**Background**

Builders of mobile machine-tending carts move one robot between several machines in a day. Their carts run on a 48 V battery and have no room for a control cabinet. They need a seven-axis collaborative arm that reaches past an open machine door and works beside people without a fence. It is a middle-priced product: buyers compare it with other collaborative arms, but will pay for reach.

**Goals**

- Carry 5 kg at the tool flange, with 1,200 mm reach from the base axis to the wrist.
- Move each axis at 225°/s. Shoulder and elbow bend from −70° to +180°; all other axes turn ±360°.
- Return to a taught point within ±0.1 mm.
- Weigh no more than 27 kg, controller included, so that two people can lift it.
- Leave no cable outside the arm that could snag.
- Hold its pose when power fails, and allow a trapped person to be freed.

**Constraints**

- Supply: 42 to 58 V DC, 20 A continuous and 30 A for one second, with a mean draw of at most 600 W.
- Deck: a level plate with four M10 threads on a 122 mm square and two 6 mm dowels, 132 mm apart across and 60 mm apart front to back. The footprint, sockets included, stays within 180 × 240 mm.
- Tool flange to ISO 9409-1-50-4-M6. Grippers need 24 V, 0.5 A and signals on M8 connectors.
- Sealing to IP54, for coolant mist and chips.
- Safety to ISO 10218-1, with a two-channel stop.
- Volume: 200 arms a year.
- The maker has turning, three-axis milling, sheet-metal work, welding and assembly, and buys from foundries, moulders, coaters, board assemblers and catalogue suppliers.

## Design

**What the stretched arm asks of its joints**

1. The worst static case is the arm level with 5 kg on the flange. From J2 to the flange is 590 + 560 + 111 = 1,261 mm, so the payload asks 5 × 9.81 × 1.261 = 62 N m. The links beyond J2 weigh about 17 kg at a mean lever of about 0.635 m, an estimate that adds 106 N m. J2 must hold about 168 N m.

2. J4 holds about 70 N m in the same way, and J3 about 80 N m with the forearm square to it. At J5 the flange lies at most √(112² + 111²) = 158 mm off the axis, or 8 N m for the payload. J1 carries no weight on a level deck, but it swings the whole arm and takes J2's reaction as a tilting moment.

3. ±0.1 mm at 1.3 m is about 16 arcseconds. A planetary gear with 3 arcminutes of backlash would let the flange move 1.1 mm. That settles strain wave gears.

**Folding flat without the tubes meeting**

4. If the shoulder and elbow axes crossed the tubes' centrelines, only the sideways step between the halves would part the folded links. At the shoulder that is 42 + 43 = 85 mm, where a 118 mm housing and a 94 mm tube need 106. So each bending axis also stands aside: J2 lies 50 mm from J1's axis and 47 mm from the upper tube's. Folded, the two are √(97² + 85²) = 129 mm apart, which leaves 23 mm between faces. That can crush a hand, so both processors limit speed and force as the links fold; measure the squeeze.

5. The same offset counts toward reach: 50 + 590 + 560 = 1,200 mm.

**Three joint sizes for seven axes**

6. One size throughout would hang heavy joints on the wrist; seven sizes would multiply parts at 200 arms a year. Three cover the loads:

| | J1, J2 | J3, J4 | J5 to J7 |
|---|---|---|---|
| Housing | Ø118 | Ø94 | Ø80 |
| Ratio | 121 : 1 | 101 : 1 | 101 : 1 |
| Motor | 2.4 N m | 1.25 N m | 0.42 N m |
| Joint rated / peak | 200 / 335 N m | 87 / 204 N m | 29 / 84 N m |
| Gear's peak | 459 N m | 204 N m | 107 N m |
| Brake at the output | 387 N m | 141 N m | 35 N m |

Rated torque is motor × ratio × 0.7 for losses. 225°/s is 37.5 rpm, so the motors turn at 4,540 and 3,790 rpm; they are wound for 4,600 and 3,800 on 48 V. Left solid under their magnets, the rotor shafts of J1 to J4 would add 0.6 kg, so they are hollowed there. Even if it were Ø17 all along, J3's would bend only 100 × 86³ / (48 × 210,000 × 3,240) = 0.002 mm under 100 N, in an air gap of 0.6 mm.

7. The housing holds the flexspline and the circular spline turns the output. A crossed roller bearing carries each link. At J1 it is 70 × 100 × 13: J2's peak torque and the arm's weight, 50 mm aside, tilt it by about 350 N m, which loads it with 2 × 350 / 0.085 = 8.2 kN, against 27.7 kN static.

8. A spring-applied disc brake sits on every rotor, so lost power stops the arm. Each joint has two magnetic encoders, one on the rotor and one on a tube that turns with the output. Both are read by the drive board between them.

**Wires through the middle**

9. Separate cables from the foot to every motor would not fit a hollow shaft. Instead each joint has its own drive, and one bus passes down a 7.8 mm bore: four supply pairs, a CAN pair, and, as far as J7's drive, two torque-off lines and a rescue line. The supply wires are AWG20 as far as J5 and AWG24 beyond, behind 10 A fuses. They run single and loose, so that each twists by itself. Acetal bushes with flared mouths guard both ends of each tube.

**A controller under the column**

10. With no cabinet, the controller goes into the foot or the column. J1's motor fills the upper column, so the foot becomes a 160 × 200 × 46 mm box whose bay stands out behind. An aluminium hatch carries the board and the braking resistor, and takes their heat to the deck. Stopping energy goes to the resistor (60² / 2.2 = 1.6 kW), because a diode keeps it out of the battery.

11. Two processors and two relays form the stop channels. Either line cuts every gate driver and brake coil. A hold-to-run signal lifts a brake while the motor bridges stay dead, so that a person can be freed.

**Shells, tubes and how torque crosses the seams**

12. Milling the curved shoulder, elbow and wrist from solid needs five axes; die-casting tools would not pay at this volume. They and the base are sand-cast in A356 with 4.5 mm general walls and 1.3° draft on the drums, then machined at their seats.

13. The arm tubes are 6061. The upper one is Ø92 outside and Ø84 inside at its waist. At its ring of screws, 335 N m gives about 24 MPa, or 72 MPa at the holes' edges with a notch factor of 3, where 6061-T6 bears about 97 MPa in fatigue. So stiffness and the screw heads set its wall, not strength.

14. J1, J4, J6 and J7 stand on cast ledges: a pilot centres them, a diamond pin clocks them and friction holds them. For J1, 12 M4 screws × 5.5 kN × 0.15 × 0.0515 m = 510 N m, against a peak of 335. At 3.1 kN a screw, J4's 16 M3 hold 318 N m against 204, and the 8 of J6 and of J7 hold 122 against 84. The arm tubes, and the castings after J1, J3, J5 and J6, are held by a dowel and twelve radial screws under rubber bands. The driven shoulder and elbow halves and the tool head take axial screws into the output hubs.

**Making**

- Sand-cast A356, machined and painted: base, shoulder halves, elbow halves, wrist housings.
- Turned 6061: joint housings, motor cans, arm tubes, covers, caps, tool head, bearing carriers, encoder hubs.
- Turned 7075, for threads and bearing seats: output hubs, nose and lock rings, link flanges, clamp rings, tool flange.
- Turned C45, hardened under the seal and ground: rotor shafts. The brief names no shop for hardening and grinding; ask the maker for one.
- Ground stainless pipe: cable tubes.
- Laser-cut: hatch, gasket and felt seals. Cut from extruded sleeve: bands.
- Bought: gear sets, frameless motors, brakes, bearings, seals, connectors, screws, rescue batteries. Boards are populated outside.

**Assembly and service**

1. Build J1 to J5 on the bench, each with its drive board, and run them in.
2. Fit the sockets to the base, then J1, with its screws driven through the hatch opening.
3. Add the link flange, lower shoulder and J2; then wire and close the controller.
4. Bolt the foot to a bench plate, or the arm will tip it. Add upper shoulder, upper tube and J3, then both elbow halves with J4, the forearm tube and J5, threading the bus as each joint goes on.
5. Build J6 and J7 in their wrist castings; fit the tool head, tool board and flange.
6. Fit covers, caps and bands. Fold the arm over its foot, unbolt it while two people hold it, and bolt it to the deck.

The covers' screw holes are tapped M4, so two longer screws push a cover off its O-ring. J2's 92 mm board does not pass the shoulder's 74 mm opening, so replacing it means taking the upper arm off. I accept that for a smaller shoulder.

**Check against the brief**

- Payload 5 kg: met statically at every joint but J3, with the load's centre at the flange. Not shown at J3: its 80 of 87 N m rests on estimated link weights, and a load centred 100 mm further out takes nearly all of it. Work it out again from weighed links; above 87 N m, J3 needs a stronger motor.
- Reach 1,200 mm: met.
- 225°/s: to be tested on 48 V, where the windings have 1.4% or less to spare at rated torque and the voltage drop along the bus may use that up. Not possible for all axes at full torque together. Missed at 42 V, where the windings reach about 42/48 of that speed at rated torque, or 197°/s. All motors must be wound for 225°/s at 42 V less the bus's drop; the heat of the drives, the motor leads and their plugs at 48 / 42 = 1.14 times the current or more has to be worked out. J2 lifting the stretched, loaded arm gives out 168 × 3.93 = 660 W, which the supply allows only in bursts.
- Ranges: met at J1, J3 and J5 to J7. Missed in part at J4: it folds to 180° only with J3 turned so that the wrist passes clear of the shoulder. Missed in part at J2: past about 120° it needs the deck's edge, and the last 10° are free only with the arm beside a flat of the foot there. Question to the cart builders: do you need the blocked folds? Clearing them takes wider offsets, and so weight, and J2's still needs the deck's edge, as the upper arm is 590 mm long and J2 stands 362 mm up: at 120° the elbow's axis is 362 − 590 × 0.5 = 67 mm above the deck, and its drum has a 53 mm radius.
- ±0.1 mm: to be tested.
- 27 kg: missed. The links add up to about 28.3 kg, with the rotor shafts hollowed. At least 1.3 kg must still come off castings and joint housings, with their stiffness worked out anew; weigh the first arm.
- No outside cables: met. The wires' twisting life is to be tested.
- Holding on power loss: met; every brake exceeds its static load. Freeing a person: missed whenever the controller's main fuse or inlet switches don't pass the supply, as no brake can then be lifted. That needs no fault: the cut-out of a hot braking resistor, or either processor, also opens the soft-start switch. A fused path from the power inlet, past that fuse and those switches, to the rescue button and the brakes has still to be worked out. For a dead supply, each arm is to come with a small 48 V battery, not modelled so far, that plugs into the power inlet; lifting the brakes is to be tested on the supply and on the battery. The drives lift a brake in short pulses, or the loaded arm would fall; test this on every joint, and how far the arm sinks at each pulse of J2's. The changes that this text leaves open are not in the model below yet; the means of freeing a person, the folding limits, J3's payload, the windings and the weight hold up its release.
- Supply voltage up to 58 V, current and 600 W mean: to be tested, with the temperature of the inlet switches at 20 A.
- Footprint: met, 160 × 211 mm with sockets.
- Deck pattern and tool flange: met. Tool supply: met, 1 A at 24 V.
- IP54: to be tested. Lip seals, O-rings, felt and a gasket close the gaps.
- ISO 10218-1: to be tested.
- Middle price: not costed.
- 200 arms a year: not shown; the machining and assembly hours of an arm have to be set against the shop's.
- Weak spot: beside the output dowel of J1 and J2, 1.2 mm of metal remains to the next M5 clearance hole. Inspect it after the load test.

design.py (build123d, millimetres) builds the pieces and their assembly, and ends with product, the parts list, where each made piece names the folder of its shop programs. Its other words: bodies: what moves as one, the first standing still; joins: how the copies of a body hold; joints: a tree, each at 0 in the pose drawn; couples: gears, screws, belts and cables; order: each copy with the way it comes from, and how far; show: about six seconds of the product at work; stands: false if it is held, hung or bolted down; mounted: what a wall, door or bench holds; yearly: how many are made in a year; spec: the ratings, loads, sizes and flows of such a product; drives: what moves each axis; tools: tool points with their payload; harnesses: wires and cables with their ends, holds and runs, cut to length. Part 1 of 3:

FILE: design.py
"""Seven-axis collaborative arm, 1200 mm reach to the wrist, 5 kg payload, with its controller in the foot."""

import math
from bisect import bisect
from collections import defaultdict
from functools import cache
from itertools import accumulate

from build123d import *


class Sizes:
    """A named set of sizes."""

    def __init__(self, **sizes):
        vars(self).update(sizes)


# ---------------------------------------------------------------- Axes

POSE = {1: 7, 2: -60, 3: 126, 4: 52, 5: 40.5, 6: -20.5, 7: 31}  # degrees from the arm standing straight up
ROLL_RANGE, BEND_RANGE = (-360, 360), (-70, 180)  # J2 takes its last 10 degrees with the arm beside a flat of the foot, at the edge of a bench
SPEED = 225  # degrees a second
SHOULDER_HEIGHT = 362  # mounting face to J2
UPPER_ARM = 590  # J2 to J4
FOREARM = 560  # J4 to J6
WRIST_OFFSET = 112  # J5 to J7
TOOL_LENGTH = 111  # J6 to the flange face

# ---------------------------------------------------------------- Shop sizes

GAP = 0.5  # between faces that turn on each other
PLAY, GEAR_PLAY = 0.03, 0.01  # comes off small pilots, and the sliding seats of the bearings that centre a gear
LINK_PLAY, MOUNT_PLAY = 0.06, 0.1  # comes off large spigots in turned or bored seats (H8/f8), and those in milled seats or beside a dowel (H9/e8)
FLAT_PLAY = 0.1  # comes off a rotor shaft's width across flats, for the wave generator and the brake's disc
GRIP, BOND = 0.01, 0.02  # interference of a bearing's pressed seat, and play of a bonded or sliding one
SEAL_GRIP = 0.2  # rubber seals and caps are so much larger or smaller than their seats
LEAD_IN = 0.5
M3_HOLE = 3.2  # in boards, clips and gaskets
WALL = 4.5  # of the castings
STOCK = 2  # on the faces of a casting that are machined
DRAFT = 1.3  # the drums taper from their parting line
PITCH = {2.5: 0.45, 3: 0.5, 4: 0.7, 5: 0.8, 6: 1, 10: 1.5}  # cap screws are of class 12.9, countersunk ones of 10.9
FINE = 1  # pitch of the ring nuts, the caps and the connectors' couplings
RELIEF = 2  # width of thread reliefs and O-ring grooves
CORD, CORD_GROOVE = 1.5, 1.2  # O-ring section, and the depth of its groove
CRUSH, CRUSH_CENTRE = 2.1, 0.6  # a chamfer that squeezes an O-ring into a corner, and where its cord then lies
SEAM_FELT = 1.5  # squeezed between the halves of the shoulder and of the elbow
SUNK = 0.3  # countersunk heads lie under a curved face
BAND, BAND_SEAT, BAND_STRETCH = 1.8, 1.2, 0.3  # thickness of the seam bands, the depth of their seats, and how much smaller than these they are made
WIDE_BAND = 26

# ---------------------------------------------------------------- Joints
# A joint's z runs along its axis toward the output, from the face of the bulkhead that holds the flexspline.
# A circle of screws is (count, diameter, thread, length), a bearing or ring (bore, diameter, width). Torques are in N m.

BOSS_RECESS = 1.5  # centres the flexspline
SHIM = 0.1  # diamond-coated, under the flexspline: friction 0.5
SPLINE_PILOT = 1.5  # centres the circular spline
NIP = 0.1  # a hub's seat is so much shorter than the crossed roller bearing's inner ring, which the link's screws clamp
LOCK, LIP_SEAL = 5, 4  # widths of the lock ring and of the seal in it
NOSE_RIM, NOSE_PILOT = 2.5, 3  # the rim shows as a thin ring beside each joint's band
NOSE_SHOULDER = 2.5  # behind the crossed roller bearing
NOSE_BORE = NOSE_PILOT + RELIEF + 0.2  # takes the nose ring's pilot and its O-ring
OUTPUT_PILOT = 2.5
CAN_RELIEF = 0.4  # a motor can is so much thinner behind its pilot
SHAFT_BORE, ENCODER_SEAT = 11.5, (16.5, 3)
ROTOR_RIM = 3  # wall under the magnets, where a rotor shaft is hollowed from behind
REAR_BEARING = (17, 26, 5)  # 6803
TUBE_BEARING = (9.525, 15.875, 4)  # R1038
TUBE_BORE, TUBE_D = 7.8, TUBE_BEARING[0] - GRIP  # the cable tube slides out of its bearing with the output
BUSH = Sizes(throat=7.6, d=13, length=3, seat=2, flare=2.4)  # keeps the bus off each end of the cable tube
PRELOAD = 1  # fitted height of the rotor's wave washer
BRAKE = Sizes(seat=20, flats=17.5, bore=23, pilot=30, plate=1.5, disc=2, lift=0.1, room=2, rim=7, lead_hole=4.5)
CARRIER, CARRIER_SPIGOT, CARRIER_SCREWS = 4, 1.5, (60, 120, 240, 300)
LEAD_SLOT = 3.2  # the motor's three leads pass through the carrier
DISC = (15, 30, 1.5)  # nonius encoder discs: the motor's before the board, the output's behind it
READ_GAP = 1.3  # disc to board; its reader takes up 0.9
MOTOR_HUB = Sizes(d=21, nose=19.5, bore=13.4, length=9.7, bearing=3.2)
OUTPUT_HUB = Sizes(d=21, length=8.5, sleeve=11.5, screw=(3, 5), screw_z=4, screw_angle=55)
CLIP = Sizes(bore=4, trunk=5, wall=1, width=7, reach=7.5, post=15)  # the bus is clamped on standoffs of the boards
BOARD = Sizes(bore=13, thick=2, posts=47, post_angles=(-30, 30, 150, 210), boss=7, bridge=19.3)
GAP_PAD = Sizes(width=36, length=8, y=20.3, squeeze=0.5)  # between the bridge and the carrier

# A notch is (angle, radius of its root, width), a clip (angle of its standoff, the way that it points).
DRIVE = Sizes(name="Drive board", d=68, motor_notch=(90, 30.5, 10), brake_notch=(0, 25.5, 6), ties=[], clip_in=(210, 205), clip_out=(-30, 190),
              bus_in=(-28.8, 0), bus_out=(0.5, -27.7), motor=(0, 26.5), brake=(20, 0), motor_plug="MR30", fuse=None)
SMALL_DRIVE = Sizes(**{**vars(DRIVE), "name": "Small drive board", "fuse": 10})
LARGE_DRIVE = Sizes(name="Large drive board", d=92, motor_notch=(140, 35, 14), brake_notch=(180, 32, 6), ties=[(26.5, 25), (34.5, 25)], clip_in=None, clip_out=(150, 290),
                    bus_in=(34, -4), bus_out=(9, -27), motor=(5, 33.5), brake=(-33, -20), motor_plug="MR60", fuse=None)


def joint_size(**sizes):
    """The catalogue sizes of a joint's parts, and the stations along its axis that follow from them."""
    s = Sizes(**sizes)
    s.ratio = s.gear[1] + 1  # flexspline held, circular spline turning
    s.hub_z = s.gear_length - BOSS_RECESS
    s.spline_z = s.hub_z - s.spline_w
    s.race_z = s.hub_z + s.plate + GAP + NOSE_SHOULDER
    s.face_z = s.race_z + s.race[2]
    s.floor_z = s.face_z - OUTPUT_PILOT - GAP
    s.heel_z, s.nose_z = s.race_z - NOSE_SHOULDER, s.face_z + LOCK
    s.link_z = s.nose_z + GAP
    s.front_z = s.hub_z + GAP
    s.tip_z = s.front_z + s.front_bearing[2]
    s.stator_z = -s.bulkhead - 1 - s.winding
    s.stack_z = s.stator_z - s.stack
    s.spool_z = s.stack_z - 3.5
    s.brake_z = s.stack_z - s.winding - BRAKE.room
    s.carrier_z = s.brake_z - s.brake.length
    s.boss_z = s.carrier_z + s.brake.nest
    s.rear_z = s.boss_z - REAR_BEARING[2]
    s.end_z = s.carrier_z - CARRIER_SPIGOT
    s.back_z = s.carrier_z - CARRIER
    s.board_z = s.rear_z - MOTOR_HUB.length - READ_GAP
    s.disc_z = s.board_z - BOARD.thick - READ_GAP
    s.tube_z = s.disc_z - OUTPUT_HUB.length + BUSH.seat
    s.tube_length = s.floor_z - BUSH.seat - s.tube_z
    s.room, s.thread, s.lock_thread = s.spline_d + 1.4, s.spline_d + 3, s.race[1] + 2
    s.spigot, s.ring_d, s.tail = s.d - 2 * s.skirt_wall, s.d - 2 * BAND_SEAT, s.can - CAN_RELIEF
    s.ring_angles = [(k + 0.5) * 360 / s.ring[0] for k in range(s.ring[0])]
    s.nose_groove, s.skirt_seal = s.thread + 0.5 - 2 * CORD_GROOVE, s.spigot - 2 * CRUSH_CENTRE - CORD
    return s


# Rated torque is the motor's x ratio x 0.7. The board, carrier, brake and leads stand turned by "clock". The closed end of the flexspline lies in a well: (diameter, depth).
# Where a joint stands in an arm tube, the tube's band ends at band_z.
LARGE = joint_size(  # J1 and J2
    name="Large", d=118, waist=(0.5, 50.5), seat=8, skirt=17.5, skirt_wall=5.5, play=MOUNT_PLAY, ring=(12, 5, 12),
    gear=(32, 120), spline_d=110, spline_w=14, pitch_d=81.3, gear_length=44, well=(84, 6), boss=(26, 52, 7), cup_bolts=(12, 41, 6, 16), spline_bolts=(12, 100, 5, 20),
    motor_d=85, stack=23, winding=5.5, gap_d=63, rotor_bore=51, leads_at=39.8, lead_pitch=3.2, can=96, bulkhead=11,
    shaft=25, flats=22, shaft_seal=(25, 32, 4), front_bearing=(20, 32, 7), race=(70, 100, 13), static_kn=27.7, collar=80, seal_d=90, plate=6.5,
    output=(16, 61, 5, 25), pilot=52, web=8, drive=LARGE_DRIVE, clock=15, brake=Sizes(d=76, length=17, nest=8.5, torque=3.2),
    gear_torque=(281, 459), motor_torque=2.4, amps=26, rpm=4600, rated=200, peak=335,
    grams=Sizes(spline=445, cup=178, plug=267, stack=291, winding=174, rotor=191, race=350, brake=370, lining=30))
MEDIUM = joint_size(  # J3 and J4
    name="Medium", d=94, waist=(9, 42), band_z=0.5, seat=7, skirt=14, skirt_wall=4.5, play=LINK_PLAY, ring=(12, 4, 10),
    gear=(25, 100), spline_d=85, spline_w=10, pitch_d=63.5, gear_length=37, well=(66, 5), boss=(20, 40, 6), cup_bolts=(10, 31, 5, 12), spline_bolts=(12, 75, 4, 16),
    motor_d=70, stack=18, winding=5, gap_d=51, rotor_bore=40, leads_at=32.4, lead_pitch=2.2, can=79, bulkhead=8,
    shaft=17, flats=15.4, shaft_seal=(17, 23, 3), front_bearing=(15, 24, 5), race=(50, 80, 13), static_kn=20.9, collar=60, seal_d=70, plate=6.5,
    output=(10, 41, 5, 25), pilot=32, web=8, drive=DRIVE, clock=0, brake=Sizes(d=62, length=14.5, nest=8.5, torque=1.4),
    gear_torque=(140, 204), motor_torque=1.25, amps=12, rpm=3800, rated=87, peak=204,
    grams=Sizes(spline=210, cup=84, plug=126, stack=160, winding=105, rotor=115, race=270, brake=185, lining=18))
SMALL = joint_size(  # J5, J6 and J7
    name="Small", d=80, waist=(10.5, 43.5), band_z=-4.5, seat=6.5, skirt=11, skirt_wall=4.5, play=LINK_PLAY, ring=(12, 3, 10),
    gear=(20, 100), spline_d=70, spline_w=7.5, pitch_d=50.8, gear_length=33.5, well=(53, 4.5), boss=(20, 35, 5), cup_bolts=(14, 28, 3, 10), spline_bolts=(12, 62, 3, 12),
    motor_d=50, stack=14, winding=4, gap_d=35, rotor_bore=26, leads_at=22.6, lead_pitch=2.2, can=59, bulkhead=7,
    shaft=17, flats=15.4, shaft_seal=(17, 23, 3), front_bearing=(15, 24, 5), race=(50, 66, 8), static_kn=7.2, collar=55, seal_d=62, plate=5,
    output=(6, 41, 4, 16), pilot=32, web=4, drive=SMALL_DRIVE, clock=-45, brake=Sizes(d=43, length=14, nest=2.5, torque=0.35),
    gear_torque=(64, 107), motor_torque=0.42, amps=4.4, rpm=3800, rated=29, peak=84,
    grams=Sizes(spline=130, cup=56, plug=84, stack=70, winding=45, rotor=48, race=80, brake=85, lining=7))
PAD_HEIGHT = round(LARGE.back_z - LARGE.board_z + GAP_PAD.squeeze, 1)
DOWEL = 4  # clocks each link on its joint
LINK_DOWEL, LINK_DOWEL_AT = 8, [180]  # length and angle of the radial dowel in each ring of screws
CLIP_POSTS = {1: 35, 2: 12, 3: 80, 4: 15, 5: 80, 6: 15, 7: 15}  # carry the clip from which the bus enters each cable tube; the long ones hold a twist loop in an arm tube

# How a joint stands on the ledge of a casting: a pilot centres it, one diamond pin clocks it, and the friction under its screws takes its torque.
# J1's screws lie where a driver reaches them through the hatch.
BASE_MOUNT = Sizes(circle=103, screw=(4, 16), angles=[side + k for side in (0, 180) for k in range(-55, 56, 22)], ledge=8, dowel=(4, 12), dowel_angle=90)
ELBOW_MOUNT = Sizes(circle=85.5, screw=(3, 12), angles=[22.5 * (k + 0.5) for k in range(16)], ledge=6, dowel=(3, 10), dowel_angle=135)
WRIST_MOUNT = Sizes(circle=65.5, screw=(3, 12), angles=[22.5 + 45 * k for k in range(8)], ledge=6, dowel=(3, 10), dowel_angle=90)
# J2 sits in a skirt of the lower shoulder, which the upper half hides. With the ring of radial screws out, it draws out closed, with its board; the ledge only stiffens the drum.
# The ring leaves a gap where the neck stands in a driver's way.
SHOULDER_MOUNT = Sizes(ring=LARGE.ring, ring_angles=range(5, 303, 27), ring_d=LARGE.d, spigot=LARGE.spigot, skirt=16, ledge=4, bore=100)

# ---------------------------------------------------------------- Shoulder and elbow
# A half is a drum about z, with the seam on z = 0, that sweeps into a round neck along -y, offset and side away from the drum's axis and seam.
# Rows, from the neck to the drum: inner end, outer end, lowest z, highest z, and how square the section is below and above.
# A cable way is a gap in the web, toward the middle of the neck: (width, radius at which it starts, angle).

SHOULDER_COVER = Sizes(d=80, opening=74, edge=3.6, height=9.5, spigot=4, screws=BOARD.posts, head=6)
ELBOW_COVER = Sizes(d=96, opening=92, edge=3.5, height=16.5, spigot=4, screws=80, head=7.5)
LOWER_SHOULDER = Sizes(
    radius=64, offset=50, side=42, neck=108, rim=88, crown=15, square=20, hand=1, cover=SHOULDER_COVER, cover_z=93.5, cover_angle=45,
    joint=LARGE, stands_on=LARGE, driven=False, mount=SHOULDER_MOUNT, inset=3, drum_wall=6,
    rows=[((-8, -98), (108, -96), -16, 100, 2, 2), ((-7, -89), (99, -82), -8, 96, 2.2, 2.2), ((-7, -79), (86, -68), 0, 93, 3, 2.8),
          ((-13, -70), (76, -53), 1, 90, 6, 4.5), ((-24, -62), (71, -36), -1, 88, 12, 8), ((-36, -53), (68, -17), -2, 88, 20, 14)])
UPPER_SHOULDER = Sizes(
    radius=64, offset=47, side=43, neck=101, rim=83, crown=15, square=20, hand=1, cover=SHOULDER_COVER, cover_z=88.5, cover_angle=0,
    joint=LARGE, stands_on=MEDIUM, driven=True, inset=-3, drum_wall=6, cable_way=(26, 41, 298),
    rows=[((0, -93), (94, -91), -4, 90, 2, 2), ((0, -85), (88, -78), -2, 88, 2.1, 2.1), ((-1, -77), (79, -64), 1, 86, 2.6, 2.6),
          ((-8, -68), (71, -49), 1, 84, 5, 4.5), ((-21, -61), (68, -33), -1, 83, 12, 8), ((-35, -54), (66, -16), -2, 83, 20, 14)])
LOWER_ELBOW = Sizes(
    radius=53, offset=47, side=36, neck=81, rim=84, crown=0, square=12, hand=-1, cover=ELBOW_COVER, cover_z=79, cover_angle=0,
    joint=MEDIUM, stands_on=MEDIUM, driven=False, mount=ELBOW_MOUNT, inset=4, drum_wall=WALL,
    rows=[((0, -74), (93, -73), -10, 83, 2, 2), ((1, -67), (87, -63), -6, 83, 2.2, 2.2), ((-1, -60), (77, -52), 0, 84, 3, 3),
          ((-8, -55), (68, -39), 1, 84, 6, 5), ((-18, -50), (63, -24), -1, 84, 12, 9), ((-28, -45), (58, -9), -2, 84, 20, 12)])
UPPER_ELBOW = Sizes(
    radius=53, offset=40, side=38, neck=83, rim=77, crown=0, square=12, hand=-1, cover=ELBOW_COVER, cover_z=72, cover_angle=15,
    joint=MEDIUM, stands_on=SMALL, driven=True, inset=-4, drum_wall=7, cable_way=(22, 27, 245),
    rows=[((0, -76), (79, -74), -2, 78, 2, 2), ((0, -68), (74, -62), -1, 78, 2.1, 2.2), ((-1, -61), (66, -49), 1, 78, 2.8, 3),
          ((-8, -55), (59, -36), 1, 77, 6, 5), ((-18, -50), (56, -23), -1, 77, 12, 9), ((-28, -45), (55, -9), -2, 77, 20, 12)])
SEALING_WASHER = (3, 6, 0.5)  # under the covers' screws
JACK = 4  # the covers' holes are tapped, so that two longer screws of this size push them out of their O-rings
SEAM_RUN_OUT = 12  # the seam is faced so far past the drum, where the halves pass each other
COVER_BOSS = (7, 10)  # width and depth of the lugs for an elbow cover's screws
ELBOW_HEAD_ROOM = (93, 6)  # the bore behind J4's ledge, on whose floor the screws' heads sit
SHOULDER_SKIRT = LOWER_SHOULDER.inset - GAP + SHOULDER_MOUNT.skirt  # from J2's bulkhead to the skirt's end, on which its housing stops

# ---------------------------------------------------------------- Arm tubes

LAP, SPIGOT = 8, 18  # a wide band laps so far past a tube's end; length inside the tube
TIE_MOUNT = Sizes(side=13, height=4.5, inset=110)  # inside each end of a tube
WAIST, WAIST_SLOPE, TUBE_COLLAR = 1, 6, 30  # housings and tubes are waisted between their ends
UPPER_TUBE = Sizes(joint=MEDIUM, length=UPPER_ARM - UPPER_SHOULDER.neck - LOWER_ELBOW.neck - MEDIUM.skirt - MEDIUM.link_z + MEDIUM.band_z - 2 * LAP)
WRIST_NECK = 44  # wrist barrel's axis to the band on its neck
FOREARM_TUBE = Sizes(joint=SMALL, length=FOREARM - UPPER_ELBOW.neck - WRIST_NECK - SMALL.skirt - SMALL.link_z + SMALL.band_z - 2 * LAP)

# ---------------------------------------------------------------- Wrist and tool
# The barrel runs along z toward its output, the neck along x.

FLARE = Sizes(z=-10, power=2.9)  # where the barrel begins to flare toward its cap, and how late it curves
SWELL, BLEND = 19, 2  # how far the barrel would swell past its neck's rim, and how softly that fades
WRIST_JOINT = WRIST_OFFSET - WRIST_NECK - SMALL.skirt - SMALL.link_z  # neck's axis to the joint's bulkhead
WRIST_THROAT = 64
CAP = Sizes(z=-72, d=97, height=15.5, wall=4.5, thread=90, spigot=8)
CAP_PINS = Sizes(d=4, depth=3, apart=18)  # blind holes in the crown for a pin spanner
TOOL_FACE = TOOL_LENGTH - WRIST_JOINT  # from the bulkhead of J7
FLANGE = Sizes(thick=14.5, boss=63, boss_height=7, bore=31.5, bore_depth=6, circle=50, dowels=47, screws=70, screw_angle=67.5, notch=11.1, notch_depth=10.5, mark=3.2, sink=7)
FLANGE_PINS = Sizes(dowel=(3, 10), circle=74, notches=((1, -1), (2, 1)), aside=9, flare=45)  # two notches open to one side, where a dowel clocks the flange on the head
TOOL_ROOM, TOOL_SPIGOT = 58, 4
TOOL_BOARD = Sizes(d=54, thick=1.6, posts=44, post=6, clip_post=10)
TOOL_PLUGS = Sizes(bus=(0, 0), socket=(-12, 0), plug=(12, 0), port=(0, -9), button=(0, 9))
PORT = Sizes(angles=(270, 292.5, 315), back=44, thread=10, pitch=0.75, seat=39.3, pad=14, wall=12.5, tail=11,
             coupling=8, barrel=10, insert=5.4, reach=9, deep=6)  # M8 connectors after IEC 61076-2-104
BUTTON = Sizes(angle=112.5, back=40, thread=16, pitch=1, seat=38.8, pad=18.5, wall=13, tail=12)

# ---------------------------------------------------------------- Base
# Rows of the column: z, half its width, and how square it is.

FOOT = Sizes(width=160, length=200, height=46, corner=26, edge=2)
FOOT_SHIFT = (FOOT.length - FOOT.width) / 2  # the controller's bay stands out behind
BASE_TOP = SHOULDER_HEIGHT - LOWER_SHOULDER.neck - LARGE.skirt - LARGE.link_z - LARGE.seat
BASE_ROWS = [(44, 76.8, 7), (56, 75.6, 6), (68, 71.6, 4.5), (80, 66.9, 3.5), (92, 63.7, 2.85), (104, 61.9, 2.5), (116, 60.8, 2.3), (128, 60.1, 2.15), (140, 59.6, 2.05), (152, 59.2, 2), (164, 58.8, 2)]
BOLT = Sizes(size=10, length=60, washer=(10.5, 20, 2), square=122, seat=45, scallop=36, radius=11, hole=11)
SCALLOPS = BOLT.square + BOLT.scallop - 2 * BOLT.radius  # between the middles of the open corners in which the bolts stand
BASE_SEAL = Sizes(d=112, groove=2.4)  # under J1, outside its screws
BASE_COLLAR, HEAD_ROOM = 10, (111, 18)  # the cast collar under J1, and the bore beneath its ledge that clears the screws' heads
FOOT_DOWELS = [(-66, 30), (66, -30)]
HATCH = Sizes(width=94, length=174, corner=12, ledge=6.5, thick=3.04, gasket=1, recess=3.85, sole=9, boss=11, boss_top=14)
CONTROLLER = Sizes(width=86, length=124, thick=2, y=31, post=12, posts=(76, 114))
CONTROLLER_PLUGS = Sizes(power=(-30, 24), pendant=(-8, 30), safety=(11, 41), signals=(12.5, 30), network=(29, 30), first=(-5, 4), arm=(7, 4), resistor=(-27, -37))
COMPUTER = Sizes(width=55, length=40, thick=5, pad=3.5, x=9, y=-30, screws=(48, 33), spacer=(2.7, 5, 4), header=(19.5, 3.5), header_y=-15.5)  # the spacers are as high as its mated header
RESISTOR = Sizes(length=66, width=27, height=24, y=-50.5, screws=76)
SOCKET = Sizes(xs=range(-46, 47, 23), z=25, thread=16, pitch=1.5, seat=118.5, pad=21, wall=10, tail=15,
               coupling=12, barrel=15, insert=8.2, reach=12, deep=9)  # M12 connectors after IEC 61076-2-101 and -111


# ================================================================ Sketches, holes and lofts

FLIP = Rot(180, 0, 0)
UP = (Align.CENTER, Align.CENTER, Align.MIN)
DOWN = (Align.CENTER, Align.CENTER, Align.MAX)


def frame(origin, x, z):
    return Plane(origin, x, z).location


def polar(radius, angle, z=0):
    return Vector(radius * math.cos(math.radians(angle)), radius * math.sin(math.radians(angle)), z)


def outline(*corners):
    """Half the section of a turned shape. A corner is (diameter, z); a third number is its chamfer or, if negative, its radius."""
    with BuildSketch(Plane.XZ) as section:
        with BuildLine():
            Polyline([(d / 2, z) for d, z, *_ in corners], close=True)
        make_face()
        for d, z, edge in (c for c in corners if len(c) == 3):
            corner = section.vertices().sort_by_distance((d / 2, z))[0]
            if edge > 0:
                chamfer(corner, edge)
            else:
                fillet(corner, -edge)
    return section.sketch


def annulus(bore, d, low, high):
    return outline((bore, low), (d, low), (d, high), (bore, high))


def turned(*corners):
    with BuildPart() as shape:
        revolve(outline(*corners), Axis.Z)
    return shape.part


def at_angles(angles, d, z, up=True):
    return [Pos(polar(d / 2, angle, z)) * (Pos() if up else FLIP) for angle in angles]


def circle_of(count, d, z, start=None, up=True):
    """Places on a bolt circle, half a step off x unless a start is given."""
    start = 180 / count if start is None else start
    return at_angles([start + k * 360 / count for k in range(count)], d, z, up)


def radial(radius, angle, z):
    return Rot(0, 0, angle) * Pos(radius, 0, z) * Rot(0, 90, 0)


def spokes(angles, d, z):
    return [radial(d / 2, angle, z) for angle in angles]


def within(place, places):
    return [place * p for p in places]


def holes(places, d, depth, thread=0, pitch=0, sink=0, reamed=False, point=140):
    """A pattern of holes, each going down from its place. With a thread depth, d is the thread's size; sink is a countersink's diameter."""
    pitch = pitch or (PITCH[d] if thread else 0)
    return Sizes(places=places, d=d, drill=round(d - pitch, 2), depth=depth, thread=thread, pitch=pitch, sink=sink, reamed=reamed, point=point)


def clear(size):
    return {2.5: 2.7, 3: 3.4, 4: 4.5, 5: 5.5, 6: 6.6}[size]


def drill(patterns):
    """Cuts patterns of holes from the piece that is being built."""
    for h in patterns:
        mouth = [(h.sink + 0.4, 0.2), (h.d, (h.d - h.sink) / 2)] if h.sink else [(h.d, 0.2)]
        tapped = [(h.d, -h.thread), (h.drill, -h.thread)] if 0 < h.thread < h.depth else []
        end = h.drill if tapped else h.d
        cutter = turned((0, 0.2), *mouth, *tapped, (end, -h.depth), (0, -h.depth - round(end / 2 / math.tan(math.radians(h.point / 2)), 3)))
        add([place * cutter for place in h.places], mode=Mode.SUBTRACT)


def ring_screws(s, z):
    """Where the heads of a ring of radial screws lie."""
    return spokes(s.ring_angles, s.ring_d - 2 * SUNK, z)


def skirt_holes(s, z, place=Pos()):
    """A ring of countersinks, and the hole for its dowel."""
    size, depth = s.ring[1], (s.ring_d - s.spigot) / 2 + 1.2
    return [holes(within(place, spokes(s.ring_angles, s.ring_d, z)), clear(size), depth, sink=2.24 * size + 2 * SUNK),
            holes(within(place, spokes(LINK_DOWEL_AT, s.ring_d, z)), DOWEL + PLAY, depth, reamed=True, point=118)]


def spigot_holes(s, z, depth, place=Pos(), thread=None):
    """A ring of tapped holes, and the seat of its dowel."""
    return [holes(within(place, spokes(s.ring_angles, s.spigot, z)), s.ring[1], depth, thread=thread or depth, point=118),
            holes(within(place, spokes(LINK_DOWEL_AT, s.spigot, z)), DOWEL - 0.02, depth, reamed=True, point=118)]


@cache
def quadrant(power):
    """Points round a quarter of a unit section, closer together in its corner. Power 2 is round, 20 nearly square."""
    turns = [k * math.pi / 800 for k in range(401)]
    fine = [Vector(math.cos(t), math.sin(t)) / (abs(math.cos(t)) ** power + math.sin(t) ** power) ** (1 / power) for t in turns]
    length = [0, *accumulate((b - a).length for a, b in zip(fine, fine[1:]))]
    run = [s + 0.3 * math.atan2(p.Y ** (power - 1), abs(p.X) ** (power - 1)) for s, p in zip(length, fine)]
    spots = [(bisect(run, s := run[-1] * k / 10) - 1, s) for k in range(1, 10)]
    return [Vector(1, 0), *(fine[i] + (fine[i + 1] - fine[i]) * ((s - run[i]) / (run[i + 1] - run[i])) for i, s in spots), Vector(0, 1)]


def quarter(centre, across, up, power, draft=0, lift=lambda spot: 0):
    """A quarter of a lofted section, from centre + across to centre + up; lift crowns its top."""
    lean = math.tan(math.radians(draft)) * up.length / across.length * min(1, power - 2)
    feet = [centre + across * (p.X * (1 - lean * p.Y)) for p in quadrant(power)]
    points = [foot + (up + up.normalized() * lift(foot)) * p.Y for foot, p in zip(feet, quadrant(power))]
    slope = lift(centre - across.normalized() / 2) - lift(centre + across.normalized() / 2)
    ways = [(up - across * lean).normalized() * (points[1] - points[0]).length, (up.normalized() * slope - across.normalized()) * (points[-1] - points[-2]).length]
    return Edge.make_spline(points, ways, parameters=list(range(len(points))), scale=False)


def faired(rows, steps=3):
    """More rows, on smooth curves through the given ones; the first and the last only set the direction at the ends."""
    return [[b + (c - a + (a * 2 - b * 5 + c * 4 - d + (d - a + (b - c) * 3) * t) * t) * (t / 2) for a, b, c, d in zip(*rows[i:i + 4])]
            for i in range(len(rows) - 3) for t in (n / steps for n in range(steps))] + [rows[-2]]


@cache
def knuckle_body(k, hollow=False):
    """The outer body of a shoulder or elbow half, or the room inside it."""
    r, half, wall = k.radius, k.stands_on.d / 2, WALL * hollow
    rows = [*(((k.offset - half, y), (k.offset + half, y), k.side - half, k.side + half, 2, 2) for y in (-k.neck - 9, -k.neck)), *k.rows,
            *((polar(r, 212 + 8.5 * n), polar(r + (n > 1), 32 - 14.5 * n), -2, k.rim, 24, k.square) for n in (2, 1, 0, -1))]

    def end_of(i, end):
        line = [Vector(row[end]) for row in rows]
        thick = hollow * (WALL + (k.drum_wall - WALL) * min(1, max(0, i - 3) / 3))
        way = (line[min(i + 1, len(line) - 1)] - line[i - 1]).normalized() if i > 1 else Vector(0, 1)
        spot = line[i] * (1 - thick / r) if i > len(k.rows) + 1 else line[i] + way.rotate(Axis.Z, 180 * end - 90) * thick
        return Vector(k.hand * spot.X, spot.Y, k.side)

    def dome(spot):
        return k.crown * max(0, 1 - (spot.X ** 2 + spot.Y ** 2) / r ** 2)

    sections = []
    for a, b, low, high, below, above in faired([(end_of(i, 0), end_of(i, 1), low, high, 1 / below, 1 / above) for i, (_, _, low, high, below, above) in enumerate(rows)]):
        top, bottom = (Vector(0, 0, high - wall - k.side), max(2, 1 / above), DRAFT, dome), (Vector(0, 0, low + wall - k.side), max(2, 1 / below), DRAFT)
        sections.append([quarter((a + b) / 2, (b - a) * way / 2, *side) for way, side in ((1, top), (1, bottom), (-1, bottom), (-1, top))])
    neck = Solid.make_loft([Wire(s) for s in sections])
    drum = [Face.revolve(edge, 180, Axis((0, 0, 0), (0, 0, k.hand))) for edge in sections[-1][:2]]
    join = neck.faces().filter_by(GeomType.PLANE).sort_by(Axis.Y)[-1]
    return Solid(Shell([f for f in neck.faces() if not f.is_same(join)] + drum))


@cache
def wrist_body():
    """The flared barrel with the blend to its neck; each section is as full as it must be to meet the neck's rim."""
    half, sections = SMALL.d / 2, []
    for z in range(-75, 65, 5):
        r = half + (CAP.d / 2 - half) * math.sin(math.pi / 2 * max(0, (z - FLARE.z) / (CAP.z - FLARE.z)) ** FLARE.power)
        nose = r + BLEND * math.log1p(math.exp((WRIST_NECK + SWELL * (1 - (z / half) ** 2) - r) / BLEND))
        rim = math.sqrt(max((half - 0.3) ** 2 - z * z, 0))
        power = next(n / 200 for n in range(400, 4000) if (WRIST_NECK / nose) ** (n / 200) + (rim / r) ** (n / 200) <= 1) if rim else 2
        sections.append(Wire([quarter(Vector(0, 0, z), Vector(x, 0), Vector(0, y), n) for x, y, n in ((nose, r, power), (-r, r, 2), (-r, -r, 2), (nose, -r, power))]))
    return Solid.make_loft(sections)


@cache
def column_body(wall=0):
    """The base's column, square at the foot and round at the top."""
    corners = ((1, 1), (-1, 1), (-1, -1), (1, -1))
    return Solid.make_loft([Wire([quarter(Vector(0, 0, z - wall), Vector(x * (half - wall), 0), Vector(0, y * (half - wall)), n) for x, y in corners]) for z, half, n in BASE_ROWS])


# ================================================================ The joints' made pieces


def cup_screws(s, z):
    return circle_of(*s.cup_bolts[:2], z)


def spline_screws(s, z):
    return circle_of(*s.spline_bolts[:2], z, up=False)


def output_screws(s, z, up=True):
    return circle_of(*s.output[:2], z, up=up)


def output_dowel(s, z, up=True):
    return circle_of(1, s.output[1], z, up=up)


def mount_screws(m, z, up=True):
    return at_angles(m.angles, m.circle, z, up)


def mount_dowel(m, z, up=True):
    """Its x points away from the joint's axis."""
    return within(Rot(0, 0, m.dowel_angle), at_angles([0], m.circle, z, up))


def ledge_holes(m, place):
    """The holes in a casting's ledge, whose face lies at the place."""
    depth = m.ledge + 3
    return [holes(within(place, mount_screws(m, 0)), clear(m.screw[0]), depth), holes(within(place, mount_dowel(m, 0)), m.dowel[0] + PLAY, depth, reamed=True)]


def rear(s, z):
    """The drive board's frame at a station: its z points rearward."""
    return Pos(0, 0, z) * Rot(0, 0, s.clock) * FLIP


def carrier_screws(s, z):
    return within(rear(s, z), at_angles(CARRIER_SCREWS, (s.motor_d + s.tail) / 2, 0))


def board_posts(s, z, angles=BOARD.post_angles):
    return within(rear(s, z), at_angles(angles, BOARD.posts, 0))


def brake_screws(s, z):
    return within(rear(s, z), circle_of(3, s.brake.d - BRAKE.rim, 0, s.drive.brake_notch[0] + 60))


def motor_leads(s, z):
    """The middle one of three, which lie side by side along x."""
    return rear(s, z) * Rot(0, 0, s.drive.motor_notch[0] - 90) * Pos(0, s.leads_at)


def brake_leads(s, z):
    return rear(s, z) * Rot(0, 0, s.drive.brake_notch[0] - 90) * Pos(0, (s.brake.d - BRAKE.rim) / 2)


def nose_seat(s, z=0):
    """The pilot bore and fine thread for a nose ring, from the gear's room outward."""
    rim, floor = z + s.nose_z - NOSE_RIM, z + s.heel_z - RELIEF
    return [(s.room, floor), (s.thread, floor), (s.thread, rim - NOSE_BORE), (s.thread + 0.5, rim - NOSE_BORE), (s.thread + 0.5, rim, 0.3)]


def motor_room(s):
    """From a housing's rear end to its bulkhead's face: room for the brake, stator seat, shaft seal's seat, and the recess for the flexspline."""
    seat, ledge, floor, (_, seal_d, seal_w) = s.motor_d + 0.05, s.motor_d - 2, -BOSS_RECESS - SHIM, s.shaft_seal
    return [(seat, s.end_z, 0.3), (seat, s.stator_z), (ledge, s.stator_z), (ledge, -s.bulkhead), (seal_d, -s.bulkhead, 0.3), (seal_d, seal_w - s.bulkhead),
            (s.boss[0], seal_w - s.bulkhead), (s.boss[0], floor), (s.boss[1], floor), (s.boss[1], 0, 0.3)]


def well(s, top=None):
    d, depth = s.well
    return [(d, 0), (d, top or depth, LEAD_IN)]


def waisted(d, high, low):
    return [(d, high), (d - 2 * WAIST, high - WAIST_SLOPE), (d - 2 * WAIST, low + WAIST_SLOPE), (d, low)]


def tube_spigot(s):
    """The edge of the band's seat, and what goes into an arm tube."""
    return [(s.d - 2 * BAND_SEAT, 0), (s.d - 2 * BAND_SEAT, LAP), (s.spigot - LINK_PLAY, LAP), (s.spigot - LINK_PLAY, LAP + SPIGOT, LEAD_IN)]


def can_pilot(s, m, play):
    """What a casting's ledge centres, and the motor can behind it."""
    end = -s.seat - m.ledge + 1
    return [(s.can - play, -s.seat), (s.can - play, end), (s.tail, end - 1), (s.tail, s.end_z, 0.3)]


def housing_holes(s, m=None):
    if m is SHOULDER_MOUNT:
        mount = spigot_holes(m, SHOULDER_SKIRT - m.skirt / 2, 9.3, thread=8)  # blind, so that the gear room stays shut
    elif m:
        (size, length), (dowel, pin) = m.screw, m.dowel
        thread = length - m.ledge + 1.5
        mount = [holes(mount_screws(m, -s.seat, up=False), size, thread + 1.5, thread=thread, point=118),
                 holes(mount_dowel(m, -s.seat, up=False), dowel - 0.02, pin / 2 + 1, reamed=True, point=118)]
    else:
        mount = spigot_holes(s, s.band_z - LAP - SPIGOT / 2, (s.spigot - s.motor_d) / 2 + 2)
    return [holes(cup_screws(s, -BOSS_RECESS), s.cup_bolts[2], s.bulkhead + 1, thread=s.bulkhead + 1), holes(carrier_screws(s, s.end_z), 2.5, 8, thread=6.5), *mount]


def make_joint_housing(s, mount=None):
    """Gear room, bulkhead and motor can in one. Its tail is a spigot for the shoulder's skirt, a pilot for a casting's ledge or, without a mount, a spigot for an arm tube."""
    rim, floor, waist = s.nose_z - NOSE_RIM, s.well[1], waisted(s.d, *s.waist[::-1])
    if mount is SHOULDER_MOUNT:
        floor, waist, spigot = s.spline_z - s.spline_bolts[2] - 1, [], s.spigot - s.play
        tail = [(s.d, SHOULDER_SKIRT, 0.3), (spigot, SHOULDER_SKIRT), (spigot, -s.seat, 1), (s.tail, -s.seat), (s.tail, s.end_z, 0.3)]
    elif mount:
        tail = [(s.d, -s.seat, 0.3), *can_pilot(s, mount, MOUNT_PLAY)]
    else:
        tail = [*((d, s.band_z - z, *edge) for d, z, *edge in ((s.d, 0), *tube_spigot(s), (s.tail, LAP + SPIGOT))), (s.tail, s.end_z, 0.3)]
    with BuildPart() as housing:
        revolve(outline(*motor_room(s), *well(s, floor), (s.room, floor), *nose_seat(s), (s.d, rim, 0.3), *waist, *tail), Axis.Z)
        drill(housing_holes(s, mount))
    return housing.part


def make_wrist_motor_can(s=SMALL):
    """Bulkhead and motor can of J6 and J7, whose gear room is the wrist housing itself."""
    with BuildPart() as can:
        revolve(outline(*motor_room(s), *well(s), (s.room - 0.4, s.well[1], 0.3), (s.room - 0.4, -s.seat, 0.3), *can_pilot(s, WRIST_MOUNT, LINK_PLAY)), Axis.Z)
        drill(housing_holes(s, WRIST_MOUNT))
    return can.part


def nose_holes(s):
    return [holes(circle_of(4, (s.lock_thread + s.d) / 2, s.nose_z), 2.5, 1.5)]  # for a pin spanner


def make_nose_ring(s):
    """Screws into the housing and carries the crossed roller bearing's outer ring. Its thread is cut slack, so that only the pilot centres it."""
    rim, pilot, race, shoulder = s.nose_z - NOSE_RIM, s.thread + 0.5 - LINK_PLAY, s.race[1], s.race[1] + s.race[0] - s.collar
    neck = rim - NOSE_PILOT
    with BuildPart() as nose:
        revolve(outline((shoulder, s.heel_z), (s.thread, s.heel_z, 0.8), (s.thread, neck - RELIEF), (s.nose_groove, neck - RELIEF), (s.nose_groove, neck), (pilot, neck), (pilot, rim),
                        (s.d, rim, 0.3), (s.d, s.nose_z, 0.3), (s.lock_thread, s.nose_z), (s.lock_thread, s.face_z - RELIEF), (race, s.face_z - RELIEF, 0.3),
                        (race, s.race_z), (shoulder, s.race_z)), Axis.Z)
        drill(nose_holes(s))
    return nose.part


LOCK_SLOT = (3.2, 1.2)  # four slots for a peg spanner


def make_lock_ring(s):
    """Clamps the outer ring and holds the output seal."""
    with BuildPart() as lock:
        revolve(outline((s.seal_d - 2, s.face_z), (s.lock_thread, s.face_z, 0.6), (s.lock_thread, s.nose_z, 0.6), (s.seal_d, s.nose_z, 0.3),
                        (s.seal_d, s.nose_z - LIP_SEAL), (s.seal_d - 2, s.nose_z - LIP_SEAL)), Axis.Z)
        with Locations((0, 0, s.nose_z)), PolarLocations(s.lock_thread / 2, 4):
            Box(s.lock_thread - s.seal_d + 2, *LOCK_SLOT, align=DOWN, mode=Mode.SUBTRACT)
    return lock.part


def hub_holes(s):
    size, length = s.output[2:]
    thread = length - LOCK - GAP - s.web + 2 * PITCH[size]
    return [holes(circle_of(*s.spline_bolts[:2], s.hub_z + s.plate), s.spline_bolts[2], s.plate + 2, thread=s.plate + 2),
            holes(output_screws(s, s.face_z), size, thread + 2.5, thread=thread), holes(output_dowel(s, s.face_z), DOWEL - 0.02, 8, reamed=True)]


def make_output_hub(s):
    """Carries the circular spline, the crossed roller bearing's inner ring, the rotor's front bearing and the cable tube."""
    lip, plate, face, tube = s.hub_z - SPLINE_PILOT + 0.2, s.hub_z + s.plate, s.face_z - NIP, TUBE_BEARING[0] + BOND
    bore, seat = s.front_bearing[1] + GEAR_PLAY, s.race[0] - GEAR_PLAY
    with BuildPart() as hub:
        revolve(outline((tube, s.tip_z + PRELOAD), (bore, s.tip_z + PRELOAD), (bore, s.hub_z, LEAD_IN), (s.spline_d - 2.5, s.hub_z), (s.spline_d - 2.5, lip, 0.3),
                        (s.spline_d, lip), (s.spline_d, plate, LEAD_IN), (s.collar, plate), (s.collar, s.race_z), (seat, s.race_z), (seat, face, LEAD_IN),
                        (s.pilot, face, LEAD_IN), (s.pilot, s.floor_z), (BUSH.d, s.floor_z, 0.3), (BUSH.d, s.floor_z - BUSH.seat), (tube, s.floor_z - BUSH.seat)), Axis.Z)
        drill(hub_holes(s))
    return hub.part


def collar(s):
    """Pilot, clamping face and seal track of whatever is screwed to an output hub."""
    return [(s.pilot - 14, s.face_z - OUTPUT_PILOT, LEAD_IN), (s.pilot - PLAY, s.face_z - OUTPUT_PILOT, LEAD_IN), (s.pilot - PLAY, s.face_z), (s.collar, s.face_z, LEAD_IN), (s.collar, s.link_z)]


def collar_holes(s, z):
    return [holes(output_screws(s, z), clear(s.output[2]), z - s.face_z + 1), holes(output_dowel(s, z), DOWEL + 0.02, z - s.face_z + 1, reamed=True)]


def flange_rim(s):
    return s.ring[2] - s.skirt_wall + BAND_SEAT + SUNK


def link_flange_holes(s):
    return [*collar_holes(s, s.link_z + s.web), *spigot_holes(s, s.link_z + s.skirt / 2, flange_rim(s) + 4, thread=flange_rim(s) + 2)]


def make_link_flange(s):
    """A roll joint's output: the next link's skirt slides over its rim and is held by a ring of radial screws and a dowel."""
    top, web, recess = s.link_z + s.skirt, s.link_z + s.web, s.output[1] + 2 * s.output[2]
    with BuildPart() as flange:
        revolve(outline(*collar(s), (s.spigot - s.play, s.link_z, 0.3), (s.spigot - s.play, top, CRUSH), (recess + 4, top), (recess, web), (s.pilot - 14, web, 1)), Axis.Z)
        drill(link_flange_holes(s))
    return flange.part


def clamp_ring_holes(s):
    posts = [holes(circle_of(2, SHOULDER_COVER.screws, s.link_z + s.web, 90), 3, 9, thread=7)] if s is LARGE else []
    return collar_holes(s, s.link_z) + posts


def make_clamp_ring(s):
    """The shoulder's and the elbow's output: it lies between the hub and the web of the driven half, and centres both."""
    top = s.link_z + s.web
    with BuildPart() as ring:
        revolve(outline(*collar(s), (s.pilot - PLAY, s.link_z), (s.pilot - PLAY, top, 0.3), (s.pilot - 14, top, 1)), Axis.Z)
        drill(clamp_ring_holes(s))
    return ring.part


def make_rotor_shaft(s):
    """Hollow shaft: front bearing, two flats for the wave generator, seal track, magnet seat, two flats for the brake's disc, rear bearing, encoder seat."""
    magnets, end, hub_seat = s.stator_z + 2, s.rear_z - ENCODER_SEAT[1], ENCODER_SEAT[0] - PLAY
    rear_seat, front_seat = REAR_BEARING[0] + GRIP, s.front_bearing[0] + GRIP
    rim = s.rotor_bore - 2 * ROTOR_RIM
    depth = rim - BRAKE.seat  # twice the hollow's width; the small shaft has no room for one
    hollow = [(BRAKE.seat, s.spool_z + depth, -1), (rim, s.spool_z + depth, -1), (rim, s.spool_z)] if depth > 0 else [(BRAKE.seat, s.spool_z)]
    with BuildPart() as shaft:
        revolve(outline((SHAFT_BORE, end), (hub_seat, end, 0.3), (hub_seat, s.rear_z), (rear_seat, s.rear_z + 0.3), (rear_seat, s.boss_z), (BRAKE.seat, s.boss_z, 0.3), *hollow,
                        (s.rotor_bore - PLAY, s.spool_z, LEAD_IN), (s.rotor_bore - PLAY, magnets), (s.rotor_bore + 2, magnets), (s.rotor_bore + 2, magnets + 1.5), (s.shaft, magnets + 1.5),
                        (s.shaft, s.front_z, 0.3), (front_seat, s.front_z), (front_seat, s.tip_z, LEAD_IN), (SHAFT_BORE, s.tip_z)), Axis.Z)
        with Locations(circle_of(2, s.flats - FLAT_PLAY + s.shaft, s.spline_z, 0) + circle_of(2, BRAKE.flats - FLAT_PLAY + s.shaft, s.spool_z - 1, 0, up=False)):
            Box(s.shaft, s.shaft, s.tip_z, align=UP, mode=Mode.SUBTRACT)
    return shaft.part


def make_cable_tube(s):
    """Turns with the output, keeps the wires off the rotor, and brings the output's angle back to the board."""
    with BuildPart() as tube:
        Cylinder(TUBE_D / 2, s.tube_length, align=UP)
        Hole(TUBE_BORE / 2)
    return tube.part


def make_cable_bush(b=BUSH):
    """Pressed into a hub against the cable tube's end; its throat is narrower than the tube and flares outward."""
    with BuildPart() as bush:
        revolve(outline((b.throat, 0), (b.d + 0.08, 0), (b.d + 0.08, b.length), (b.throat, b.length, -b.flare)), Axis.Z)
    return bush.part


def carrier_holes(s):
    return [holes(carrier_screws(s, s.back_z), clear(2.5), CARRIER - CARRIER_SPIGOT + 1), holes(board_posts(s, s.board_z), 3, 10, thread=8.6),
            holes([brake_leads(s, s.back_z)], BRAKE.lead_hole, CARRIER + 1), holes(brake_screws(s, s.back_z), clear(3), CARRIER + 1, sink=6.8)]


def carrier_section(s, rib=()):
    race, shoulder, spigot, pilot = REAR_BEARING[1] + BOND, REAR_BEARING[1] - 3, s.motor_d + 0.05 - LINK_PLAY, BRAKE.pilot - PLAY
    return outline((shoulder, s.back_z), *rib, (s.tail, s.back_z, 0.3), (s.tail, s.end_z), (spigot, s.end_z), (spigot, s.carrier_z, 0.3),
                   (pilot, s.carrier_z), (pilot, s.boss_z, 0.3), (race, s.boss_z, 0.3), (race, s.rear_z), (shoulder, s.rear_z))


def make_bearing_carrier(s):
    """Closes the motor can. Its hub centres the brake and holds the rear bearing; its back carries the board on four bosses and takes the bridge's heat."""
    with BuildPart() as carrier:
        revolve(carrier_section(s), Axis.Z)
        with Locations(board_posts(s, s.back_z)):
            Cylinder(BOARD.boss / 2, s.back_z - s.board_z, align=UP)
        drill(carrier_holes(s))
        with BuildSketch(motor_leads(s, s.back_z)):
            SlotCenterToCenter(2 * s.lead_pitch, LEAD_SLOT)
        extrude(amount=-CARRIER, mode=Mode.SUBTRACT)
    return carrier.part

def make_motor_encoder_hub(h=MOTOR_HUB):
    """Bonded on the rotor shaft's end, from where z runs rearward: the motor's disc outside, the cable tube's bearing inside."""
    bore, race, spigot, seat, floor = ENCODER_SEAT[0], TUBE_BEARING[1] - GRIP, DISC[0] - PLAY, h.length - DISC[2], h.bearing + TUBE_BEARING[2]
    with BuildPart() as hub:
        revolve(outline((bore, 0, 0.3), (h.nose, 0), (h.nose, 1), (h.d, 2), (h.d, seat), (spigot, seat), (spigot, h.length, 0.3), (h.bore, h.length),
                        (h.bore, floor), (race, floor), (race, h.bearing + 0.3), (bore, h.bearing)), Axis.Z)
    return hub.part


def set_screw_hole(h=OUTPUT_HUB):
    return holes([radial(h.d / 2, h.screw_angle, h.screw_z)], h.screw[0], 7.5, thread=7.5, point=118)


def make_output_encoder_hub(h=OUTPUT_HUB):
    """Carries the output's disc behind the board; its sleeve stops on the cable tube's bearing. With its set screw loosened, the whole output draws out of the joint."""
    bore, spigot, floor = TUBE_BEARING[0] + BOND, DISC[0] - PLAY, h.length - BUSH.seat
    tip = MOTOR_HUB.bearing + TUBE_BEARING[2] - MOTOR_HUB.length - 2 * READ_GAP - BOARD.thick
    with BuildPart() as hub:
        revolve(outline((bore, tip, 0.3), (h.sleeve, tip), (h.sleeve, 0), (spigot, 0, 0.3), (spigot, DISC[2]), (h.d, DISC[2]), (h.d, h.length, 0.3),
                        (BUSH.d, h.length, 0.3), (BUSH.d, floor), (bore, floor)), Axis.Z)
        drill([set_screw_hole()])
    return hub.part


def make_drive_board(drive):
    """Round servo drive. Two notches pass the leads of the motor and the brake; the large one has two holes for a cable tie."""
    with BuildPart() as board:
        with BuildSketch():
            Circle(drive.d / 2)
            Circle(BOARD.bore / 2, mode=Mode.SUBTRACT)
            for angle, root, width in (drive.motor_notch, drive.brake_notch):
                with PolarLocations(root + drive.d / 4, 1, angle):
                    RectangleRounded(drive.d / 2, width, 2, mode=Mode.SUBTRACT)
            with Locations(*at_angles(BOARD.post_angles, BOARD.posts, 0), *drive.ties):
                Circle(M3_HOLE / 2, mode=Mode.SUBTRACT)
        extrude(amount=BOARD.thick)
    return board.part


# ================================================================ Links, covers and bands


def neck_of(k):
    """The edge of the band on a half's neck; z points out of the neck."""
    return frame((k.hand * k.offset, -k.neck, k.side), (1, 0, 0), (0, -1, 0))


def joint_in(k):
    """Where the joint lies in a half; x points toward the neck."""
    return frame((0, 0, k.inset), (0, -1, 0), (0, 0, 1 if k.driven else -1))


def web_of(k):
    """Lower and upper face of the web that a driven half is screwed on by, or of the ledge that holds the joint in the other half."""
    s = k.joint
    if k.driven:
        return k.inset + s.link_z, k.inset + s.link_z + s.web
    low = k.inset + s.seat + GAP * (k.mount is SHOULDER_MOUNT)
    return low, low + k.mount.ledge


def throat_of(k):
    return k.stands_on.spigot - (13 if k.driven else 6)


def knuckle_room(k):
    """What the core leaves hollow in a half: its inner loft, less the web, the cover's collar and the neck's ring."""
    low, high = web_of(k)
    floor, cored = k.cover_z - k.cover.spigot, k.cover.opening - 2 * STOCK
    with BuildPart() as room:
        add(knuckle_body(k, True))
        revolve(annulus(0, 2 * k.radius, 0, high + 1.5), Axis.Z, mode=Mode.SUBTRACT)
        if k.driven:
            width, start, angle = k.cable_way
            with BuildSketch(Plane.XY.offset(low - 3)), PolarLocations(start, 1, angle):
                RectangleRounded(k.radius + 3 - start, width, 5, align=(Align.MIN, Align.CENTER))
            extrude(amount=high - low + 6)
        revolve(outline((cored, floor), (k.cover.opening + 7, floor), (k.cover.opening + 27, floor + 30), (cored, floor + 30)), Axis.Z, mode=Mode.SUBTRACT)
        if k.cover is ELBOW_COVER:
            width, depth = COVER_BOSS
            with BuildSketch(Plane.XY.offset(floor + 1)), PolarLocations(k.cover.screws / 2 + width, 2, k.cover_angle):
                SlotCenterToCenter(2 * width, width)
            extrude(amount=-depth - 1, mode=Mode.SUBTRACT)
        with Locations(neck_of(k)):
            Cylinder(k.stands_on.d / 2, 2 * WALL, mode=Mode.SUBTRACT)
            with Locations((0, 0, -WALL - 1)):
                Cylinder(throat_of(k) / 2, LAP + SPIGOT + 2 * WALL, align=UP)
    return room.part


def drum_bores(k):
    """The steps that are milled into a drum from the seam and from the cover: (diameter, z of the floor)."""
    s, (low, high) = k.joint, web_of(k)
    mouth, seat = (k.mount.spigot, k.mount.bore) if k is LOWER_SHOULDER else (s.d + 1, s.pilot if k.driven else s.can)
    seam = [(2 * (k.radius + SEAM_RUN_OUT), GAP), (mouth, low), (seat, high + 2)]
    cover = [(k.cover.d + 0.4, k.cover_z), (k.cover.opening, k.cover_z - k.cover.spigot - GAP)]
    return seam, cover + [(s.output[1] + 2 * s.output[2] - 1, high)] * k.driven


def knuckle_holes(k):
    """The holes in the web or ledge, those that are reached from the cover's side, and those round the skirts and spigots."""
    s, neck, joint, inner = k.joint, k.stands_on, joint_in(k), []
    if k.driven:
        web = [holes(within(joint, output_screws(s, s.link_z + s.web)), clear(s.output[2]), s.web + 1),
               holes(within(joint, output_dowel(s, s.link_z + s.web)), DOWEL + 0.02, s.web + 1, reamed=True)]
        ring = spigot_holes(neck, LAP + SPIGOT / 2, 9, neck_of(k))
    elif k is LOWER_SHOULDER:
        web, ring = [], skirt_holes(k.mount, SHOULDER_SKIRT - k.mount.skirt / 2, joint) + skirt_holes(neck, neck.skirt / 2, neck_of(k))
    else:
        web, ring = ledge_holes(k.mount, joint * Pos(0, 0, -s.seat)), skirt_holes(neck, neck.skirt / 2, neck_of(k))
    if k.cover is ELBOW_COVER:
        inner.append(holes(circle_of(2, k.cover.screws, k.cover_z - k.cover.spigot - GAP, k.cover_angle), 3, COVER_BOSS[1] + 2.5, thread=COVER_BOSS[1] + 2.5))
    return web, inner, ring


def skirt(s):
    """Slides over a link flange and seats the band, or takes J2's housing."""
    return turned((s.spigot, 0), (s.ring_d, 0), (s.ring_d, s.skirt), (s.spigot, s.skirt, LEAD_IN))


def make_knuckle(k):
    """A half of the shoulder or the elbow."""
    seam, cover = drum_bores(k)
    with BuildPart() as half:
        add(knuckle_body(k))
        with Locations(neck_of(k)):
            add(turned((0, 0), *tube_spigot(k.stands_on), (0, LAP + SPIGOT)) if k.driven else skirt(k.stands_on))
        for steps, align in ((seam, DOWN), (cover, UP)):
            for d, z in steps:
                with Locations((0, 0, z)):
                    Cylinder(d / 2, 2 * k.radius, align=align, mode=Mode.SUBTRACT)
        if k is LOWER_SHOULDER:
            add(Pos(0, 0, GAP) * FLIP * skirt(k.mount))
        for d, z, way in ((seam[2][0], seam[1][1], 1), (cover[1][0], cover[0][1], -1)):
            revolve(outline((d - 2, z), (d + 2 * LEAD_IN, z), (d - 2, z + way * (1 + LEAD_IN))), Axis.Z, mode=Mode.SUBTRACT)
        add(knuckle_room(k), mode=Mode.SUBTRACT)
        if k is LOWER_ELBOW:
            with Locations((0, 0, web_of(k)[1])):
                Cylinder(ELBOW_HEAD_ROOM[0] / 2, ELBOW_HEAD_ROOM[1], align=UP, mode=Mode.SUBTRACT)
        for patterns in knuckle_holes(k):
            drill(patterns)
    return half.part


def make_seam_seal(k):
    """Oiled felt, stuck on the fixed half; the driven half slides on it."""
    with BuildPart() as seal:
        Cylinder(k.radius - 2, SEAM_FELT, align=UP)
        Hole(k.joint.d / 2 + GAP)
    return seal.part


def sealed_spigot(d, length):
    """A spigot below z = 0 with a groove for an O-ring."""
    d, root, groove = d - 0.1, d - 2 * CORD_GROOVE, (RELIEF - length) / 2
    return [(d, -length, 0.3), (d, groove - RELIEF), (root, groove - RELIEF), (root, groove), (d, groove), (d, 0)]


def cover_holes(c):
    through = c.head + c.spigot + 2
    return [holes(circle_of(2, c.screws, c.height, 0), 6.2, c.height - c.head, point=180), holes(circle_of(2, c.screws, c.head, 0), JACK, through, thread=through)]


COVER_POST = 4  # seat of a shoulder cover to the face that its two posts meet
LOWER_POSTS = round(LOWER_SHOULDER.cover_z + COVER_POST - LOWER_SHOULDER.inset + LARGE.board_z - BOARD.thick)  # they stand on J2's board
UPPER_POSTS = round(UPPER_SHOULDER.cover_z + COVER_POST - web_of(UPPER_SHOULDER)[1])  # they stand on its clamp ring


def make_shoulder_cover(c=SHOULDER_COVER):
    with BuildPart() as cover:
        revolve(outline((0, c.height - 2.5), (36, c.height - 2.5), (40, COVER_POST), (62, COVER_POST), (67, -c.spigot), *sealed_spigot(c.opening, c.spigot),
                        (c.d, 0), (c.d, c.edge), (c.d / 2, c.height, -130), (0, c.height)), Axis.Z)
        drill(cover_holes(c))
    return cover.part
